Hi, we want our own frame for the people who race FPV quadcopters in the 250 class: 250 mm between opposite motors, five-inch (127 mm) props. It's sold bare to pilots and hobby shops who fit their own electronics. I expect about 3,000 a year. They're watching their money, so think good value rather than premium, but it can't feel like a toy. Two things it should have built in: power distribution, and a place on top for an action camera that keeps rotor buzz out of the footage.

What has to fit: 2204 motors (M3 on a 16 x 19 mm cross) or 1806 (M2 on a 12 x 16 cross), about 30 g each; a flight controller with M3 holes on a 30.5 mm square; and a forward-looking 32 mm board camera with M2 holes on a 28 mm square and a 17 mm square lens holder. Also four 12 A speed controllers on 11.1 V, plus video transmitter and camera at 0.3 A each. The battery is 120 g, about 75 x 34 mm, and the action camera is up to 120 g. Pilots hold both with 16 mm straps. Keep at least 20 mm between prop tips.

Each motor pulls 4.5 N flat out, and the thing climbs at 4 g. In hover the rotors turn at about 200 rev/s. Landings are rough: allow for 20 N sideways at one touchdown point, and keep the belly, screws included, at least 9 mm off the ground. Arms do get broken, and a pilot must be able to put that right at the field with hand tools, and shops don't want to stock many different spares. The bare frame should go in a 260 x 200 x 65 mm case. Aim for 110 g. I can live with a bit more if it saves money, but not over 140 g.

# The design

**What the brief fixes**

The loads are small in flight and large on the ground.

- Thrust: 4.5 N up at each motor.
- Battery and action camera: 0.12 kg x 4 x 9.81 = 4.7 N each in a full climb.
- Landing: 20 N sideways at one foot.
- Current: 4 x 12 + 2 x 0.3 = 48.6 A.

**Where the rotors go**

A 250 mm diagonal can be a square or a rectangle. A square puts the motors 177 mm apart, which leaves 50 mm between the left and right propeller discs. That is tight beside a body about 50 mm wide, with its straps and loose wires. I use a rectangle of 199.7 mm across by 150.5 mm lengthwise. It leaves 73 mm across, enough even for arm roots that spread to 70 mm, and 150.5 - 127 = 23.5 mm between tips lengthwise.

The arms start at the body's corners, 80.5 mm from bolts to motor. Arms from a central hub would be about 100 mm long and bend (100/80.5)³ = 1.9 times as much.

**Main choices**

| Question | Chosen | Rejected, and why |
|---|---|---|
| Arms | Four identical bolted arms | One plate with arms: a broken arm scraps the whole bottom |
| Power distribution | The bottom deck is the circuit board | A board on its own deck: one more plate and its fixings, more mass |
| Landing | Side panels that run on down as skids | Separate legs: more pieces and screws |
| Action camera | Plate on four rubber dampers | Screwed plate: passes all the vibration |

**Stack**

From the floor: 12 mm of skid, 1.6 board, 3.2 arm, 9.5 short standoff, 1.5 middle deck, 20 long standoff, 1.5 top deck, 6.5 damper gap, 1.5 platform and 1.4 damper flange. That makes 58.7 mm. The speed controllers lie in the lower bay (47 mm wide, 12.7 mm high; their size is still to be asked) and the flight controller in the upper one. Behind the platform the top deck has about 82 mm free for the battery.

**Arm and its root**

Each arm lies on the board, held by two M3 screws, 16.5 mm apart, which run up into short standoffs. The middle deck ties the standoffs' tops, so board and deck form a shallow box round the roots. A heel runs 15 mm inboard of the bolts and bears on the board with 4.5 x 80.5 / 15 = 24 N.

The bolt line is the weakest section: 22.4 mm wide less two 3.2 mm holes, so 16 x 3.2² / 6 = 27 mm³.

| Arm material | Rise at 4.5 N, root held | Breaks at |
|---|---|---|
| Phenolic, 3.2 mm (8 GPa, 130 MPa) | 1.8 mm | 44 N |
| FR4, 3.2 mm (22 GPa, 400 MPa) | 0.7 mm | 135 N |
| Carbon, 3 mm (55 GPa, 600 MPa) | 0.3 mm | about 180 N |

Carbon is stiffer and would save about 10 g over four arms, but it costs more, and it conducts where it lies on a live board. FR4 insulates and can be cut on the same line as the power board. It carries thrust 30 times over, so I take it; its mass stays open until costed. With a 30 g motor the arm rings near 70 Hz, which the rotors pass while spinning up.

The outline is symmetrical, so one arm serves every corner. The front ones are turned over.

**Skids and panels without screws**

Each side panel slides onto two tongues of the board and puts two tabs into the middle deck. A shoulder on each arm's root stops the panel's end from moving outwards. The skid's neck is about 6.5 mm across in 1.6 mm FR4. At 20 N it sees 20 x 24.9 / (6.5 x 1.6² / 6) = 180 MPa in plain bending, against 400. The notch corner raises that, and I expect failure at about 24 N outward and 28 N inward. This margin is thin, and repeated landings eat into it: the neck must be made wider.

Panels and camera plate stand 0.05 mm taller than the standoffs beside them, so the decks clamp them.

**Keeping buzz out of the footage**

Four hollow silicone dampers of 30 Shore A snap into 6 mm holes on a 31.4 x 22.6 mm pattern. No screw bridges them. I estimate that a 120 g camera bounces at 87 Hz. At 200 Hz that passes 1 / ((200/87)² - 1), about a quarter. A camera of half the mass passes about 0.6, so it needs softer dampers. In normal flight only the rubber holds the platform, and a damper should pull out at about 9 N. A knock in the air could then drop the camera on someone, so a slack safety cord ties the platform to the top deck. It is a 40 mm loop of 1 mm polyester through two holes in each plate, behind the camera's strap. It draws tight when the platform has risen 5 mm there; float and nod take up 2.6 mm. The model has the holes but not the limp cord. The frame must not be released until the cord has caught a 120 g camera clear of the rotors in a test.

**Current and leads**

Copper is 70 µm on both faces. Plus lies on top only, between two ground bands that vias join to the underside. All pads are on top, so the belly has no bare copper. The front controllers draw 24 A over about 30 mm of copper 43 mm wide: 24 x 0.25 mΩ x 30/43 = 4 mV. Copper stays clear of arms, panels and screw heads.

The battery leads run straight aft through the 20 mm between the rear arms' heels, to a cable tie in two slots at the tail. The pilot supplies all leads. There is no fuse; the pilot stops the craft by radio and pulls the plug.

**Pieces and how they are made**

| Piece | Count | Material | Process |
|---|---|---|---|
| Power board | 1 | FR4, 1.6 mm | etched, drilled, routed |
| Arm | 4 | FR4, 3.2 mm | drilled, routed |
| Side panel | 2 | FR4, 1.6 mm | routed |
| Middle deck, top deck, camera plate, camera platform | 1 each | phenolic laminate, 1.5 mm | routed |
| Short and long standoffs | 8 and 5 | aluminium 6061-T6 | turned, tapped, anodised |
| Damper | 4 | silicone | compression moulded |
| Button-head screws | 26 | steel | bought: M3 x 10, M3 x 5, M2.5 x 6 |
| Safety cord | 1 | polyester, 1 mm | bought, cut and tied |

At 3,000 a year routing needs no tool for each outline; only the damper needs a mould. Routing asks for rounded inside corners, and for small round reliefs at the roots of tabs and the ends of their slots. The phenolic plates carry little and are about a quarter lighter than FR4.

**Assembly and service**

1. Slide the panels onto the board's tongues.
2. At each corner put the inner screw up, lay the arm over it and run a standoff down on it; then do the outer pair.
3. Fit the long standoffs to the middle deck, lower it over the panels' tabs and screw it down.
4. Drop the camera plate through the deck's notch into the board.
5. Snap dampers and platform onto the top deck, tie the safety cord through both plates, then screw that down.

To change an arm, take out its two lower screws and pull it outwards. The standoffs stay on the middle deck. They are round and threadlocked, so they may turn and need holding with pliers.

**Check against the brief**

| Target | Verdict |
|---|---|
| 250 mm diagonal, 20 mm between tips | Met: 250 and 23.5 mm |
| Motors, flight controller, straps | Met: M3 slots at radii of 7.3 to 9.6 mm, M2 up to 8.1 mm; holes on 30.5 mm; 17.6 mm strap slots |
| Battery 75 x 34 mm | Met: 82 mm of length, and 34.4 mm between the strap slots |
| Board camera | Met at rest, with only 0.4 mm above and below it; whether the dampers touch it in flight is to be tested |
| 48.6 A | Voltage drop negligible; heating at the pads to be tested |
| 4.5 N thrust | Met: 13 MPa at the arm's bolt line, and about 4.5 x 80.5 / (16 x 1.6² / 6) = 53 MPa in the board, against 400 |
| Battery and camera at 4 g | Top deck met: at most 9.4 x 91.8 / 4 / (30 x 1.5² / 6) = 19 MPa against 130; middle deck and dampers to be tested |
| Rotor buzz | To be tested |
| 20 N sideways landing | To be tested; expected to hold once, with a thin margin, until the neck is widened |
| Belly 9 mm up | Met: 10.3 mm under the screw heads |
| Arm swap, few spares | Met: one arm for all corners, two screws, a 2 mm key and pliers |
| Case 260 x 200 x 65 mm | Met: 232 x 179 x 59 mm |
| 110 g aim, 140 g limit | Aim missed: about 126 g by adding up the pieces; limit met, to be weighed; the 16 g over must be shown to save money |
| Good value, not a toy | Not costed: quotes are needed; feel to be judged on a sample |

Weak spots still open:

- Arm sheet can vary by about 0.3 mm, far more than the 0.05 mm clamp. With thick arms nothing clamps the panels and the camera plate, which then have slight play; with thin ones the middle deck bows a little. The arms' roots must be milled to one thickness.
- Only 1.3 mm of laminate remains beside each arm bolt. Sideways knocks are to be worked out there, and the root widened if it would split.
- The skids' track is just 50 mm wide, so a drifting landing can tip the craft onto the ends of its arms. These keep the propellers off flat ground; whether the arms and motors bear it is to be tested.

design.py (build123d, millimetres) builds the pieces and their assembly, and ends with product, the parts list, where each made piece names the folder of its shop programs. Its other words: bodies: what moves as one, the first standing still; joins: how the copies of a body hold; joints: a tree, each at 0 in the pose drawn; springs: their two ends; cables: drawn only; order: each copy with the way it comes from, and how far; show: about six seconds of the product at work; carries: the load of its use; yearly: how many are made in a year; spec: the ratings, loads, sizes and flows of such a product; turn: leaves its place by turning; tools: tool points with their payload.

FILE: design.py
"""250 class FPV quadcopter frame with a built-in power board and a damped camera platform. x forward, y left, z up."""

from math import atan2, cos, degrees, dist, hypot, radians, sin

from build123d import *


# Stock and fits
GLASS_EPOXY = "FR4"
LAMINATE = "phenolic laminate"
PLATE_T, BOARD_T = 1.5, 1.6
ARM_T, PANEL_T = 3.2, 1.6
PLAY, END_PLAY = 0.05, 0.1  # a side, across and along every tab; slots are cut to the sheet as measured
PINCH = 0.05  # upright plates stand this much taller than the standoffs beside them, so that the decks' screws clamp them
TAB_PROUD = 0.8
RELIEF_D, RELIEF_INSET = 1.2, 0.35  # cutter reliefs at the roots of tabs
EYE_INSET = 0.7  # cutter reliefs at the ends of their slots
M3_HOLE, M25_HOLE, M2_HOLE = 3.2, 2.7, 2.2

# Heights of the undersides
SKID_H, SHORT_L, LONG_L, DAMPER_GAP = 12, 9.5, 20, 6.5
BOARD_Z = SKID_H
ARM_Z = BOARD_Z + BOARD_T
SHORT_Z = ARM_Z + ARM_T
MIDDLE_Z = SHORT_Z + SHORT_L
LONG_Z = MIDDLE_Z + PLATE_T
TOP_Z = LONG_Z + LONG_L
PLATFORM_Z = TOP_Z + PLATE_T + DAMPER_GAP

# Rotor layout
DIAGONAL, DIAGONAL_ANGLE = 250, 53
ARM_ANGLE, ARM_REACH, BOLT_PITCH = 67.5, 80.5, 16.5
MOTOR_X, MOTOR_Y = DIAGONAL / 2 * cos(radians(DIAGONAL_ANGLE)), DIAGONAL / 2 * sin(radians(DIAGONAL_ANGLE))
QUARTERS = [(1, 1), (1, -1), (-1, -1), (-1, 1)]
SIDES = (1, -1)
ROOT_X, ROOT_Y = MOTOR_X - ARM_REACH * cos(radians(ARM_ANGLE)), MOTOR_Y - ARM_REACH * sin(radians(ARM_ANGLE))
BOLT_DX, BOLT_DY = BOLT_PITCH / 2 * sin(radians(ARM_ANGLE)), BOLT_PITCH / 2 * cos(radians(ARM_ANGLE))
ARM_BOLTS = [(sx * (ROOT_X + s * BOLT_DX), sy * (ROOT_Y - s * BOLT_DY)) for sx, sy in QUARTERS for s in SIDES]

# Arm, from its motor seat. Outlines are half outlines of corners (x, y, radius).
ARM_EDGE = [(16.2, 0, 20), (15.8, 4.4, 0.8), (15, 5.2, 1.1), (13.9, 9.6, 1.5), (-2.4, 13.8, 4), (-12.3, 8.8, 12)]
ARM_SHOULDER = [(32, 0.5), (35.7, 0.6)]  # (x in the frame, radius): it shuts the side panel's end in against the board's edge
ARM_HEEL, ARM_HEEL_W, ARM_HEEL_R = 15, 10, 3  # beyond the bolts: the lever by which thrust and knocks bear on the board
ARM_SLITS = [[(-43.2, 4.6), (-25.3, 6.4), (-17.6, 3.6)], [(-71, 3.5), (-68.3, 5.1), (-58.5, 5.1), (-55.2, 4.7)]]
ARM_SLIT_W = 1.2
ARM_HOLES, ARM_HOLE_D = (-25.3, -35.8, -64), 2.5
SHAFT_HOLE_D = 7
M3_SLOT_W, M3_SLOT_FROM, M3_SLOT_TO, M3_SLOT_ANGLE = 3.2, 7.3, 9.6, 17  # 2204 motor: M3 on a 16 x 19 cross
M2_SLOT_W, M2_SLOT_TO, M2_SLOT_ANGLE = 2.2, 8.1, 45  # 1806 motor: M2 on a 12 x 16 cross

# Side panel: x along the frame, y above the floor
PANEL_Y = 23.5  # inner face
PANEL_TAB_X, PANEL_TAB_L = 18, 8
TONGUE_X, TONGUE_L, TONGUE_Y = 7.4, 6.4, 26.8  # the board's tongues through the panel
PANEL_NOTCH_X = 25  # straddles the board's wing
PANEL_NOTCH_Z = BOARD_Z - 2 * PLAY  # its lower edge; the upper one is clamped down on the wing
PANEL_ARCH = [(12.8, 10.2, 1.1), (13.3, 8.7, 0.5), (44.5, 0, 4), (48.5, 0, 1.5)]
PANEL_HEEL = [(48.8, 3.5, 1.5), (37, PANEL_NOTCH_Z, 2)]  # back of the skid
PANEL_TOP = MIDDLE_Z + PINCH  # between the tabs, where the deck can spring
PANEL_END_Z = PANEL_TOP - 0.6  # beyond them the edge lies clear of the deck, which the standoffs hold stiff there
PANEL_END_X = 35  # behind the arm's shoulder, which keeps the skid from splaying
VENTS, VENT_PITCH, VENT_W, VENT_FOOT, VENT_HEAD = 5, 5.8, 2.2, (3.9, 16), (8.1, 23.1)

# Flight camera plate: x across the frame, y above the floor
CAMERA_X, CAMERA_W, CAMERA_TOP = 69, 32.6, TOP_Z + PINCH
CAMERA_FOOT_L, CAMERA_TAB_Y, CAMERA_TAB_L = 14, 11, 6
LENS_Z = 30  # window and screws share this centre, set low so that a 32 mm board clears the power board and the dampers by 0.4
LENS_WINDOW = [(9.2, 9, 1.1), (9.2, 3, 0.5), (13.6, 2.7, 2)]  # a quarter; M12 lens holder, 17 square, and its ears
CAMERA_HOLES, CAMERA_SLOT = 28, 2.2  # 32 mm board camera: M2 on a 28 square
CAMERA_HOLE_Z = LENS_Z + CAMERA_HOLES / 2
LEAD_SLOT_Z, LEAD_SLOT_L, LEAD_SLOT_W = 18.3, 16, 2.2

# The wings over and under the arm roots are alike on the middle deck and the board
WAIST_Y = 24.8
WING_TIP, WING_END = (37.2, 35.2, 1.5), (61, WAIST_Y, 6)
TAIL_SPIKE = [(-62.6, WAIST_Y, 0.5), (-58.8, 21.5, 1.1)]

# Power board
BOARD_NOSE = [(89.8, 0, 10), (87.3, 11.3, 3), (75.6, 14.3, 1.5), (72.6, 24.3, 3)]
BOARD_WING_X = 25.6
BOARD_TAIL_X = -60.5
BOARD_HOLES, BOARD_HOLE_D = (10, 5.6), 2.2  # four unplated, for lacing thin leads
TIE_SLOT, TIE_SLOT_L, TIE_SLOT_W = (-54, 6), 3.6, 1.6  # a 2.5 mm cable tie grips the battery leads where they leave the tail
# Copper: plus lies on top only, between two ground bands that vias join to the underside. All pads are on top, so that
# the leads lie flat and the belly has no bare metal. Pads are (x, y) of plus, (x, y) of ground and a size
COPPER = [(32.5, 21.5), (-32.5, 21.5), (-32.5, 10.5), (-38, 8)]  # clear of arms, panels and screw heads
PLUS_X, COPPER_GAP, VIA_PITCH = 20, 0.5, 2
BATTERY_PADS = [((-13, -5.5), (-27.5, 4.5), (12, 7))]  # 4 mm2 leads, straight aft between the arms' heels
CONTROLLER_PADS = [((sx * 16.5, sy * 16.5), (sx * 24, sy * 16.5), (4, 6)) for sx, sy in QUARTERS]  # 1 mm2
VIDEO_PADS = [((17.5, side * 8), (23, side * 8), (2.5, 2.5)) for side in SIDES]  # 0.25 mm2

# Middle deck
DECK_WING_X, DECK_TAIL_X, DECK_BOSS_Y = 27, -63.3, 26.8
DECK_BOSS = [(25, WAIST_Y, 1.1), (23, DECK_BOSS_Y, 1), (13, DECK_BOSS_Y, 1), (11, WAIST_Y, 1.1)]  # round a panel's tab
DECK_EAR = [(57, 16.8, 1.1), (74.9, 16.8, 0.5), (72.6, WAIST_Y, 3)]
DECK_WINDOWS = [
    [(20.5, 7.8, 1.1), (47, 7.8, 1.1), (52.5, 14.4, 1.1), (35.5, 22.2, 1.1), (28.8, 15.7, 2), (20.8, 14.3, 1.1)],
    [(-21, 7.8, 1.1), (-47.3, 7.8, 1.1), (-47, 11.6, 0.5), (-53.5, 15, 1.1), (-36, 21.5, 1.1), (-30, 15.8, 2), (-23.3, 13.5, 1.1)],
]
DECK_PETAL = [(2.5, 0, 1.1), (11.5, 8.4, 1.1), (14.4, 6.9, 1.1)]  # four round the centre
CONTROLLER_HOLES = 30.5  # flight controller: M3 on a 30.5 square

# Top deck
TOP_EDGE = [(84.9, 0, 25), (82.5, 11, 3), (71.8, 14.3, 1.1), (70, 23, 3), (-30.5, 23, 1.5), (-35.3, 26.5, 1), (-56.7, 17.2, 1.5), (-61.8, 0, 5)]
LONG_POSTS = [(67.5, 19.8), (67.5, -19.8), (-24.3, 19.8), (-24.3, -19.8), (-58.3, 0)]
TOP_ZIGZAG, TOP_SLIT_W = [(-44.3, 4.8), (-40, 6.8), (-30, 9.7), (-20, 14.3), (-7.5, 9), (4.3, 15.8), (12.3, 14.7)], 1.4
TOP_HOOK, TOP_HOOK_W = [(-51.5, 14.2), (-38.2, 20), (-31.2, 14.7)], 2.3
TOP_KITE = [(-14.8, 0, 1.1), (-19.5, 4.6, 1.1), (-38.5, 0, 1.1)]
STRAP_L, STRAP_W = 17.6, 2.2
TOP_STRAPS = [(-7.8, 18.3), (43, 15.3)]
AERIAL_HOLE, AERIAL_HOLE_D = (-34.5, 23), 1.2

# Camera platform and dampers
DAMPER_X, DAMPER_PITCH = 46.3, (31.4, 22.6)
DAMPERS = [(DAMPER_X + sx * DAMPER_PITCH[0] / 2, sy * DAMPER_PITCH[1] / 2) for sx, sy in QUARTERS]
PLATFORM_EDGE = [(84.8, 0, 30), (82.6, 12.8, 8), (66, 14.8, 10), (60.7, 16.5, 3), (57.6, 19.2, 1.5), (39.2, 19.2, 1.5), (36.6, 16.8, 1.1), (26, 16.8, 2)]
PLATFORM_WINDOW = [(41, 2.7, 1.1), (57.5, 2.7, 1.1), (55.5, 6.3, 1.1), (52, 7.5, 2), (48, 11.3, 1.1), (36.8, 7, 1.1), (41.5, 4.9, 0.3)]
PLATFORM_BOW = [(80.6, 0, 1.1), (71.8, 9.2, 1.1), (69.3, 7.8, 1.1)]
PLATFORM_STRAP = (48.4, 16.7)
CORD_HOLE, CORD_HOLE_D = (34, 3), 2.2  # two in the platform and two in the top deck, for a slack 1 mm safety cord (not modelled)
DAMPER_FLANGE_D, DAMPER_FLANGE_T, DAMPER_SEAT_D, DAMPER_BELLY_D, DAMPER_BORE = 9.2, 1.4, 8, 9.8, 3.2
DAMPER_HOLE_D, DAMPER_NECK_D, DAMPER_NIP = 6, 6.4, 0.2  # the neck is tight in its hole, and the flange nips the plate
DAMPER_CAVITY_D = 1.5 * DAMPER_BORE  # as wide as the bore strips over the core pin; silicone of 30 Shore A keeps the barrel soft
DAMPER_EDGE_R = 0.5
FLOAT, NOD = (-2, 2), 3  # the platform's give on its rubber, in mm and degrees

# Standoffs: a slim waist between two collars
LONG_POST = dict(length=LONG_L, collar_d=5.2, waist_d=4.1, collar_l=2, cone_l=1, thread=2.5, pitch=0.45, tapped=6.5)
SHORT_POST = dict(length=SHORT_L, collar_d=5.4, waist_d=4.4, collar_l=1.6, cone_l=0.9, thread=3, pitch=0.5, tapped=SHORT_L)
POST_CHAMFER = 0.2

# ISO 7380 button heads: thread, head diameter, head height, socket across flats
BUTTON_M3, BUTTON_M25 = (3, 5.7, 1.65, 2), (2.5, 4.7, 1.4, 1.5)
ARM_SCREW_L, DECK_SCREW_L, POST_SCREW_L = 10, 5, 6  # each takes a drop of liquid thread locker, and runs in freely


def flipped(points, sx=1, sy=1):
    return [(sx * x, sy * y, *rest) for x, y, *rest in points]


def whole(half, sx=1, sy=-1):
    """Half an outline and its mirror image; corners on the mirror line count once."""
    return half + [c for c in flipped(half[::-1], sx, sy) if c not in half]


def profile(corners):
    """A polygon with each corner (x, y, radius) rounded."""
    turn = sum(a[0] * b[1] - b[0] * a[1] for a, b in zip(corners, corners[1:] + corners[:1]))
    with BuildSketch() as shape:
        Polygon(*[c[:2] for c in corners[:: 1 if turn > 0 else -1]], align=None)
        for x, y, radius in corners:
            if radius:
                fillet(shape.vertices().sort_by_distance((x, y, 0))[0], radius)
    return shape.sketch


def slit(path, width):
    """A round-ended slot along a line of points."""
    with BuildSketch() as shape:
        for a, b in zip(path, path[1:]):
            with Locations(((a[0] + b[0]) / 2, (a[1] + b[1]) / 2)):
                SlotCenterToCenter(dist(a, b), width, rotation=degrees(atan2(b[1] - a[1], b[0] - a[0])))
    return shape.sketch


def mortises(centres, length, thickness, angle=0):
    """Slots for tabs of that section, with play; a round eye at each end clears the tab's corners."""
    between, width = length + 2 * (END_PLAY - EYE_INSET), thickness + 2 * PLAY
    with BuildSketch() as shape:
        with Locations(*[Location((x, y, 0), angle) for x, y in centres]):
            Rectangle(between, width)
            with GridLocations(between, 0, 2, 1):
                Circle(hypot(EYE_INSET, width / 2))
    return shape.sketch


def tab(x, length, root, tip):
    """Corners of a tab, from its +x side to its -x side."""
    return [(x + length / 2, root, 0), (x + length / 2, tip, 0.3), (x - length / 2, tip, 0.3), (x - length / 2, root, 0)]


def tab_reliefs(xs, length, root, way):
    """Reliefs at the roots of tabs that point toward +y (way 1) or -y (way -1)."""
    with BuildSketch() as shape:
        with Locations(*[(x + s * (length / 2 + RELIEF_INSET), root + way * RELIEF_INSET) for x in xs for s in SIDES]):
            Circle(RELIEF_D / 2)
    return shape.sketch


def on_arm(x, y):
    """A point of the frame, from the front left motor seat: along that arm and across it."""
    point = Vector(x - MOTOR_X, y - MOTOR_Y).rotate(Axis.Z, -ARM_ANGLE)
    return point.X, point.Y


def make_arm():
    shoulder = [(*on_arm(x, PANEL_Y + PANEL_T + PLAY), radius) for x, radius in ARM_SHOULDER]
    edge = [*ARM_EDGE, *shoulder, (-ARM_REACH - ARM_HEEL, ARM_HEEL_W / 2, ARM_HEEL_R)]
    with BuildPart() as arm:
        extrude(profile(whole(edge)), ARM_T)
        with BuildSketch():  # motor seat
            Circle(SHAFT_HOLE_D / 2)
            for angle in (M2_SLOT_ANGLE, -M2_SLOT_ANGLE):
                SlotCenterToCenter(2 * M2_SLOT_TO, M2_SLOT_W, rotation=angle)
            with PolarLocations((M3_SLOT_FROM + M3_SLOT_TO) / 2, 4, M3_SLOT_ANGLE):
                SlotCenterToCenter(M3_SLOT_TO - M3_SLOT_FROM, M3_SLOT_W)
        extrude(amount=ARM_T, mode=Mode.SUBTRACT)
        for path in ARM_SLITS:
            for side in SIDES:
                extrude(slit(flipped(path, sy=side), ARM_SLIT_W), ARM_T, mode=Mode.SUBTRACT)
        with Locations(*[(x, 0) for x in ARM_HOLES]):
            Hole(ARM_HOLE_D / 2)
        with Locations(*[(-ARM_REACH, side * BOLT_PITCH / 2) for side in SIDES]):
            Hole(M3_HOLE / 2)
    return arm.part


def make_power_board():
    waist = PANEL_Y - PLAY
    flank = [WING_TIP, (BOARD_WING_X, waist, 0.6), *tab(TONGUE_X, TONGUE_L, waist, TONGUE_Y)]
    edge = [*BOARD_NOSE, WING_END, *flank, *flipped(flank[::-1], sx=-1), *TAIL_SPIKE, (BOARD_TAIL_X, 0, 20)]
    with BuildPart() as board:
        extrude(profile(whole(edge)), BOARD_T)
        for side in SIDES:
            extrude(tab_reliefs((TONGUE_X, -TONGUE_X), TONGUE_L, side * waist, side), BOARD_T, mode=Mode.SUBTRACT)
        extrude(mortises([(CAMERA_X, 0)], CAMERA_FOOT_L, PLATE_T, 90), BOARD_T, mode=Mode.SUBTRACT)
        with Locations(*ARM_BOLTS):
            Hole(M3_HOLE / 2)
        with GridLocations(*BOARD_HOLES, 2, 2):
            Hole(BOARD_HOLE_D / 2)
        with BuildSketch():  # cable tie
            with Locations(*whole([TIE_SLOT])):
                SlotOverall(TIE_SLOT_L, TIE_SLOT_W)
        extrude(amount=BOARD_T, mode=Mode.SUBTRACT)
    return board.part


def make_middle_deck():
    flank = [WING_TIP, (DECK_WING_X, WAIST_Y, 1.1), *DECK_BOSS]
    edge = [*DECK_EAR, WING_END, *flank, *flipped(flank[::-1], sx=-1), *TAIL_SPIKE, (DECK_TAIL_X, 0, 10)]
    tabs = [(sx * PANEL_TAB_X, sy * (PANEL_Y + PANEL_T / 2)) for sx, sy in QUARTERS]
    with BuildPart() as deck:
        extrude(profile(whole(edge)), PLATE_T)
        for window in DECK_WINDOWS:
            for side in SIDES:
                extrude(profile(flipped(window, sy=side)), PLATE_T, mode=Mode.SUBTRACT)
        for quarter in range(4):
            extrude(profile(whole(DECK_PETAL)).rotate(Axis.Z, 90 * quarter), PLATE_T, mode=Mode.SUBTRACT)
        extrude(mortises(tabs, PANEL_TAB_L, PANEL_T), PLATE_T, mode=Mode.SUBTRACT)
        with Locations(*ARM_BOLTS):
            Hole(M3_HOLE / 2)
        with GridLocations(CONTROLLER_HOLES, CONTROLLER_HOLES, 2, 2):
            Hole(M3_HOLE / 2)
        with Locations(*LONG_POSTS):
            Hole(M25_HOLE / 2)
    return deck.part


def make_top_deck():
    with BuildPart() as deck:
        extrude(profile(whole(TOP_EDGE)), PLATE_T)
        extrude(profile(whole(TOP_KITE)), PLATE_T, mode=Mode.SUBTRACT)
        for side in SIDES:
            for path, width in ((TOP_ZIGZAG, TOP_SLIT_W), (TOP_HOOK[:2], TOP_HOOK_W), (TOP_HOOK[1:], TOP_SLIT_W)):
                extrude(slit(flipped(path, sy=side), width), PLATE_T, mode=Mode.SUBTRACT)
        with BuildSketch():  # battery and camera straps
            with Locations(*TOP_STRAPS, *flipped(TOP_STRAPS, sy=-1)):
                SlotOverall(STRAP_L, STRAP_W)
        extrude(amount=PLATE_T, mode=Mode.SUBTRACT)
        extrude(mortises([(CAMERA_X, side * CAMERA_TAB_Y) for side in SIDES], CAMERA_TAB_L, PLATE_T, 90), PLATE_T, mode=Mode.SUBTRACT)
        with Locations(*DAMPERS):
            Hole(DAMPER_HOLE_D / 2)
        with Locations(*LONG_POSTS):
            Hole(M25_HOLE / 2)
        with Locations(*whole([AERIAL_HOLE])):
            Hole(AERIAL_HOLE_D / 2)
        with Locations(*whole([CORD_HOLE])):
            Hole(CORD_HOLE_D / 2)
    return deck.part


def make_camera_platform():
    with BuildPart() as platform:
        extrude(profile(whole(PLATFORM_EDGE)), PLATE_T)
        extrude(profile(whole(PLATFORM_BOW)), PLATE_T, mode=Mode.SUBTRACT)
        with Locations(*whole([CORD_HOLE])):
            Hole(CORD_HOLE_D / 2)
        for side in SIDES:
            extrude(profile(flipped(PLATFORM_WINDOW, sy=side)), PLATE_T, mode=Mode.SUBTRACT)
        with BuildSketch():  # camera strap
            with Locations(*whole([PLATFORM_STRAP])):
                SlotOverall(STRAP_L, STRAP_W)
        extrude(amount=PLATE_T, mode=Mode.SUBTRACT)
        with Locations(*DAMPERS):
            Hole(DAMPER_HOLE_D / 2)
    return platform.part


def make_side_panel():
    notch = [(PANEL_NOTCH_X, PANEL_NOTCH_Z, 1), (PANEL_NOTCH_X, ARM_Z, 0.6)]
    end = [(PANEL_END_X, ARM_Z, 0.5), (PANEL_END_X, PANEL_END_Z, 1), (PANEL_TAB_X + PANEL_TAB_L / 2, PANEL_END_Z, RELIEF_D / 2)]
    edge = [*PANEL_ARCH, *PANEL_HEEL, *notch, *end, *tab(PANEL_TAB_X, PANEL_TAB_L, PANEL_TOP, LONG_Z + TAB_PROUD)[1:]]
    with BuildPart() as panel:
        extrude(profile(whole(edge, -1, 1)), PANEL_T)
        with Locations(*[(side * (PANEL_TAB_X - PANEL_TAB_L / 2 - RELIEF_INSET), PANEL_TOP + RELIEF_INSET) for side in SIDES]):  # reliefs at the tabs' inner roots
            Hole(RELIEF_D / 2)
        extrude(mortises([(side * TONGUE_X, (PANEL_NOTCH_Z + ARM_Z) / 2) for side in SIDES], TONGUE_L, BOARD_T), PANEL_T, mode=Mode.SUBTRACT)
        for k in range(VENTS):
            vent = [(x + k * VENT_PITCH, y) for x, y in (VENT_FOOT, VENT_HEAD)]
            for side in SIDES:
                extrude(slit(flipped(vent, sx=side), VENT_W), PANEL_T, mode=Mode.SUBTRACT)
    return panel.part


def make_camera_plate():
    foot = tab(0, CAMERA_FOOT_L, ARM_Z, BOARD_Z)[1::-1]
    edge = [*foot, (CAMERA_W / 2, ARM_Z, 1), (CAMERA_W / 2, CAMERA_TOP, 0.5), *tab(CAMERA_TAB_Y, CAMERA_TAB_L, CAMERA_TOP, TOP_Z + PLATE_T + TAB_PROUD)]
    with BuildPart() as plate:
        extrude(profile(whole(edge, -1, 1)), PLATE_T)
        extrude(tab_reliefs((0,), CAMERA_FOOT_L, ARM_Z, -1), PLATE_T, mode=Mode.SUBTRACT)
        extrude(tab_reliefs((CAMERA_TAB_Y, -CAMERA_TAB_Y), CAMERA_TAB_L, CAMERA_TOP, 1), PLATE_T, mode=Mode.SUBTRACT)
        extrude(Pos(0, LENS_Z) * profile(whole(whole(LENS_WINDOW), -1, 1)), PLATE_T, mode=Mode.SUBTRACT)
        with BuildSketch():  # camera lead, and the camera's lower screws
            with Locations((0, LEAD_SLOT_Z)):
                SlotOverall(LEAD_SLOT_L, LEAD_SLOT_W)
            with Locations(*[(side * CAMERA_HOLES / 2, CAMERA_HOLE_Z - CAMERA_HOLES + CAMERA_SLOT / 2) for side in SIDES]):
                SlotCenterToCenter(CAMERA_SLOT, M2_HOLE, rotation=90)
        extrude(amount=PLATE_T, mode=Mode.SUBTRACT)
        with Locations(*[(side * CAMERA_HOLES / 2, CAMERA_HOLE_Z) for side in SIDES]):
            Hole(M2_HOLE / 2)
    return plate.part


def damper_body():
    """The damper's outside, about its middle: a barrel, then a groove and a flange at each end."""
    seat = DAMPER_GAP / 2
    neck, end = seat + PLATE_T - DAMPER_NIP, seat + PLATE_T + DAMPER_FLANGE_T
    half = [(DAMPER_SEAT_D / 2, seat), (DAMPER_NECK_D / 2, seat), (DAMPER_NECK_D / 2, neck), (DAMPER_FLANGE_D / 2, neck), (DAMPER_FLANGE_D / 2, end), (0, end)]
    with BuildPart() as body:
        with BuildSketch(Plane.XZ) as section:
            with BuildLine():
                Polyline(*whole(half))
                ThreePointArc((DAMPER_SEAT_D / 2, -seat), (DAMPER_BELLY_D / 2, 0), (DAMPER_SEAT_D / 2, seat))
            make_face()
            fillet(section.vertices().filter_by(lambda v: abs(v.X - DAMPER_FLANGE_D / 2) < 1e-6), DAMPER_EDGE_R)
        revolve(axis=Axis.Z)
    return body.part


def damper_core(reach):
    """The damper's hollow: a bore that widens inside the barrel."""
    mouth = DAMPER_GAP / 2
    with BuildPart() as core:
        with BuildSketch(Plane.XZ):
            with BuildLine():
                Polyline(*whole([(DAMPER_BORE / 2, mouth), (DAMPER_BORE / 2, reach), (0, reach)]))
                ThreePointArc((DAMPER_BORE / 2, -mouth), (DAMPER_CAVITY_D / 2, 0), (DAMPER_BORE / 2, mouth))
            make_face()
        revolve(axis=Axis.Z)
    return core.part


def make_damper():
    with BuildPart() as damper:
        add(damper_body())
        add(damper_core(2 * DAMPER_GAP), mode=Mode.SUBTRACT)
    return damper.part


def post_contour(length, collar_d, waist_d, collar_l, cone_l, **_):
    """(radius, z) along a standoff's outside, from its foot."""
    half = [(collar_d / 2 - POST_CHAMFER, 0), (collar_d / 2, POST_CHAMFER), (collar_d / 2, collar_l), (waist_d / 2, collar_l + cone_l)]
    return half + [(r, length - z) for r, z in half[::-1]]


def standoff(post):
    length, thread = post["length"], post["thread"]
    with BuildPart() as spool:
        with BuildSketch(Plane.XZ):
            Polygon((0, 0), *post_contour(**post), (0, length), align=None)
        revolve(axis=Axis.Z)
        Hole((thread - post["pitch"]) / 2)
        with Locations((0, 0, length), Location((0, 0, 0), (180, 0, 0))):
            CounterSinkHole(thread / 2, thread / 2 + POST_CHAMFER, post["tapped"], 90)
    return spool.part


def make_long_standoff():
    return standoff(LONG_POST)


def make_short_standoff():
    return standoff(SHORT_POST)


def button_screw(size, length):
    thread, head_d, head_h, key = size
    rim, crown = 0.15 * head_h, 0.65 * key
    with BuildPart() as screw:
        with BuildSketch(Plane.XZ):
            with BuildLine():
                Polyline((crown, head_h), (0, head_h), (0, -length), (0.38 * thread, -length), (thread / 2, 0.12 * thread - length), (thread / 2, 0), (head_d / 2, 0), (head_d / 2, rim))
                RadiusArc((head_d / 2, rim), (crown, head_h), -0.55 * head_d)
            make_face()
        revolve(axis=Axis.Z)
        with BuildSketch(Plane.XY.offset(head_h)):
            RegularPolygon(key / 2, 6, major_radius=False)
        extrude(amount=-0.7 * head_h, mode=Mode.SUBTRACT)
    return screw.part


def make_arm_screw():
    return button_screw(BUTTON_M3, ARM_SCREW_L)


def make_deck_screw():
    return button_screw(BUTTON_M3, DECK_SCREW_L)


def make_standoff_screw():
    return button_screw(BUTTON_M25, POST_SCREW_L)


def arm_place(sx, sy):
    """The front arms are the rear ones turned over."""
    heading = sy * (ARM_ANGLE if sx > 0 else 180 - ARM_ANGLE)
    return Location((sx * MOTOR_X, sy * MOTOR_Y, SHORT_Z if sx > 0 else ARM_Z), heading) * Rot(180 if sx > 0 else 0, 0, 0)


if __name__ == "__main__":
    arm, panel, damper = make_arm(), make_side_panel(), make_damper()
    long_post, short_post = make_long_standoff(), make_short_standoff()
    arm_screw, deck_screw, post_screw = make_arm_screw(), make_deck_screw(), make_standoff_screw()
    assembly = Compound(children=[
        Location((0, 0, BOARD_Z)) * make_power_board(),  # Power board-1
        *[arm_place(sx, sy) * arm for sx, sy in QUARTERS],  # Arm
        Location((0, -PANEL_Y, 0), (90, 0, 0)) * panel,  # Side panel-1
        Location((0, PANEL_Y + PANEL_T, 0), (90, 0, 0)) * panel,  # Side panel-2
        *[Location((x, y, SHORT_Z)) * short_post for x, y in ARM_BOLTS],  # Short standoff
        *[Location((x, y, BOARD_Z), (180, 0, 0)) * arm_screw for x, y in ARM_BOLTS],  # Arm screw
        Location((0, 0, MIDDLE_Z)) * make_middle_deck(),  # Middle deck-1
        *[Location((x, y, LONG_Z)) * deck_screw for x, y in ARM_BOLTS],  # Deck screw
        *[Location((x, y, LONG_Z)) * long_post for x, y in LONG_POSTS],  # Long standoff
        *[Location((x, y, MIDDLE_Z), (180, 0, 0)) * post_screw for x, y in LONG_POSTS],  # Standoff screw
        Location((CAMERA_X - PLATE_T / 2, 0, 0), (90, 90, 0)) * make_camera_plate(),  # Camera plate-1
        Location((0, 0, TOP_Z)) * make_top_deck(),  # Top deck-1
        *[Location((x, y, TOP_Z + PLATE_T)) * post_screw for x, y in LONG_POSTS],  # Standoff screw
        *[Location((x, y, PLATFORM_Z - DAMPER_GAP / 2)) * damper for x, y in DAMPERS],  # Damper
        Location((0, 0, PLATFORM_Z)) * make_camera_platform(),  # Camera platform-1
    ])


def copies(name, last, first=1):
    return [f"{name}-{k}" for k in range(first, last + 1)]


def plate(folder, material=LAMINATE):
    return {"folder": folder, "material": material, "finish": "#242426 plastic"}


def anodised(folder, post):
    ends = [(0, post["tapped"])] + [(post["length"], post["length"] - post["tapped"])] * (post["tapped"] < post["length"])
    threads = [{"male": False, "d": post["thread"], "pitch": post["pitch"], "from": [0, 0, a], "to": [0, 0, b]} for a, b in ends]
    return {"folder": folder, "material": "aluminium 6061-T6", "finish": "#c8141e anodised aluminium", "threads": threads}


def post_steps(screw, post, *between):
    """The screw goes up first and is the pilot for what it clamps; the standoff is then run down on it."""
    return [{"put": [screw], "from": DOWN, "travel": 25}, *[{"put": [copy], "from": UP, "travel": 25} for copy in (*between, post)]]


def arm_steps(k):
    """One gripper keeps the inner screw up while the other lays the arm over it, its shoulder against the panel."""
    inner, outer = 2 * k - 1, 2 * k
    return post_steps(f"Arm screw-{inner}", f"Short standoff-{inner}", f"Arm-{k}") + post_steps(f"Arm screw-{outer}", f"Short standoff-{outer}")


UP, DOWN = [0, 0, 1], [0, 0, -1]
BATTERY_VOLTS, CONTROLLER_AMPS, VIDEO_AMPS = 11.1, 12, 0.3
ROTOR_THRUST, CAMERA_KG, BATTERY_KG = 4.5, 0.12, 0.12
CLIMB = 4 * 9.81  # m/s2 at full throttle
SKID_PUSH = 20  # N on one foot, in a landing with drift

product = {
    "name": "250 mm carbon FPV quadcopter frame",
    "yearly": 3000,
    "pieces": {
        "Power board": {"folder": "power_board", "material": "FR4", "finish": "#101012 plastic"},
        "Arm": plate("arm", GLASS_EPOXY),
        "Side panel": plate("side_panel", GLASS_EPOXY),
        "Middle deck": plate("middle_deck"),
        "Camera plate": plate("camera_plate"),
        "Top deck": plate("top_deck"),
        "Camera platform": plate("camera_platform"),
        "Short standoff": anodised("short_standoff", SHORT_POST),
        "Long standoff": anodised("long_standoff", LONG_POST),
        "Damper": {"folder": "damper", "material": "silicone", "finish": "#e0303c rubber"},
        "Arm screw": {"bought": f"ISO7380 M3x{ARM_SCREW_L}", "finish": "blackened steel"},
        "Deck screw": {"bought": f"ISO7380 M3x{DECK_SCREW_L}", "finish": "blackened steel"},
        "Standoff screw": {"bought": f"ISO7380 M2.5x{POST_SCREW_L}", "finish": "blackened steel"},
    },
    "bodies": {"frame": ["Power board-1"], "platform": ["Camera platform-1"]},
    "joins": [[damper, "Top deck-1", "snap"] for damper in copies("Damper", 4)],
    "joints": [{"name": "float", "type": "turn-slide", "on": "frame", "moves": "platform", "at": [DAMPER_X, 0, PLATFORM_Z], "axis": UP, "about": [0, 1, 0],
                "range": {"slide": list(FLOAT), "turn": [-NOD, NOD]}}],
    "springs": [{"copy": damper, "from": ["frame", [x, y, TOP_Z + PLATE_T]], "to": ["platform", [x, y, PLATFORM_Z]]} for damper, (x, y) in zip(copies("Damper", 4), DAMPERS)],
    "tools": [{"on": "Camera platform-1", "at": [DAMPER_X, 0, PLATFORM_Z + PLATE_T], "payload_kg": CAMERA_KG}],
    # One rail: 11.1 V, 48.6 A, from the owner's battery at pads J1, J2 of the power board, to J3-J10 (four 12 A speed controllers
    # and their motors) and J11-J14 (video transmitter and camera, 0.3 A each). The frame is sold without these and their leads, so
    # it has no drives or cables. As on such racers the rail has no fuse; the pilot stops it by radio and by pulling the battery plug.
    "cables": [],
    "order": [
        {"put": ["Power board-1"]},
        {"put": ["Side panel-1"], "from": [0, -1, 0], "travel": 20},
        {"put": ["Side panel-2"], "from": [0, 1, 0], "travel": 20},
        *[step for k in range(1, 5) for step in arm_steps(k)],
        {"group": "middle", "steps": [
            {"put": ["Middle deck-1"]},
            *[step for pair in zip(copies("Standoff screw", 5), copies("Long standoff", 5)) for step in post_steps(*pair)],
        ]},
        {"put": ["@middle"], "from": UP, "travel": 15},
        {"put": copies("Deck screw", 8), "from": UP, "travel": 30},
        {"put": ["Camera plate-1"], "from": UP, "travel": 40},
        {"group": "top", "steps": [
            {"put": ["Top deck-1"]},
            {"put": copies("Damper", 4), "from": UP, "travel": 10},
            {"put": ["Camera platform-1"], "from": UP, "travel": 10},
        ]},
        {"put": ["@top"], "from": UP, "travel": 15},
        {"put": copies("Standoff screw", 10, 6), "from": UP, "travel": 20},
    ],
    "show": [{"move": {"float.slide": end}, "seconds": 0.6} for end in (*FLOAT, *FLOAT, 0)] + [{"move": {"float.turn": end}, "seconds": 0.6} for end in (NOD, -NOD, NOD, -NOD, 0)],
    "carries": [{"on": ["Camera platform-1"], "newtons": CLIMB * CAMERA_KG}, {"on": ["Top deck-1"], "newtons": CLIMB * BATTERY_KG}],
    "spec": {
        "grams": 110,
        "volts": BATTERY_VOLTS,
        "mates": [["Middle deck-1", f"holes {CONTROLLER_HOLES}"]],
        "loads": [{"on": arm, "newtons": ROTOR_THRUST, "way": UP, "at": [sx * MOTOR_X, sy * MOTOR_Y, SHORT_Z]} for arm, (sx, sy) in zip(copies("Arm", 4), QUARTERS)]
        + [{"on": "Side panel-1", "newtons": SKID_PUSH, "way": [0, 1, 0], "at": [PANEL_ARCH[-1][0], -PANEL_Y - PANEL_T, 1]}],
    },
}
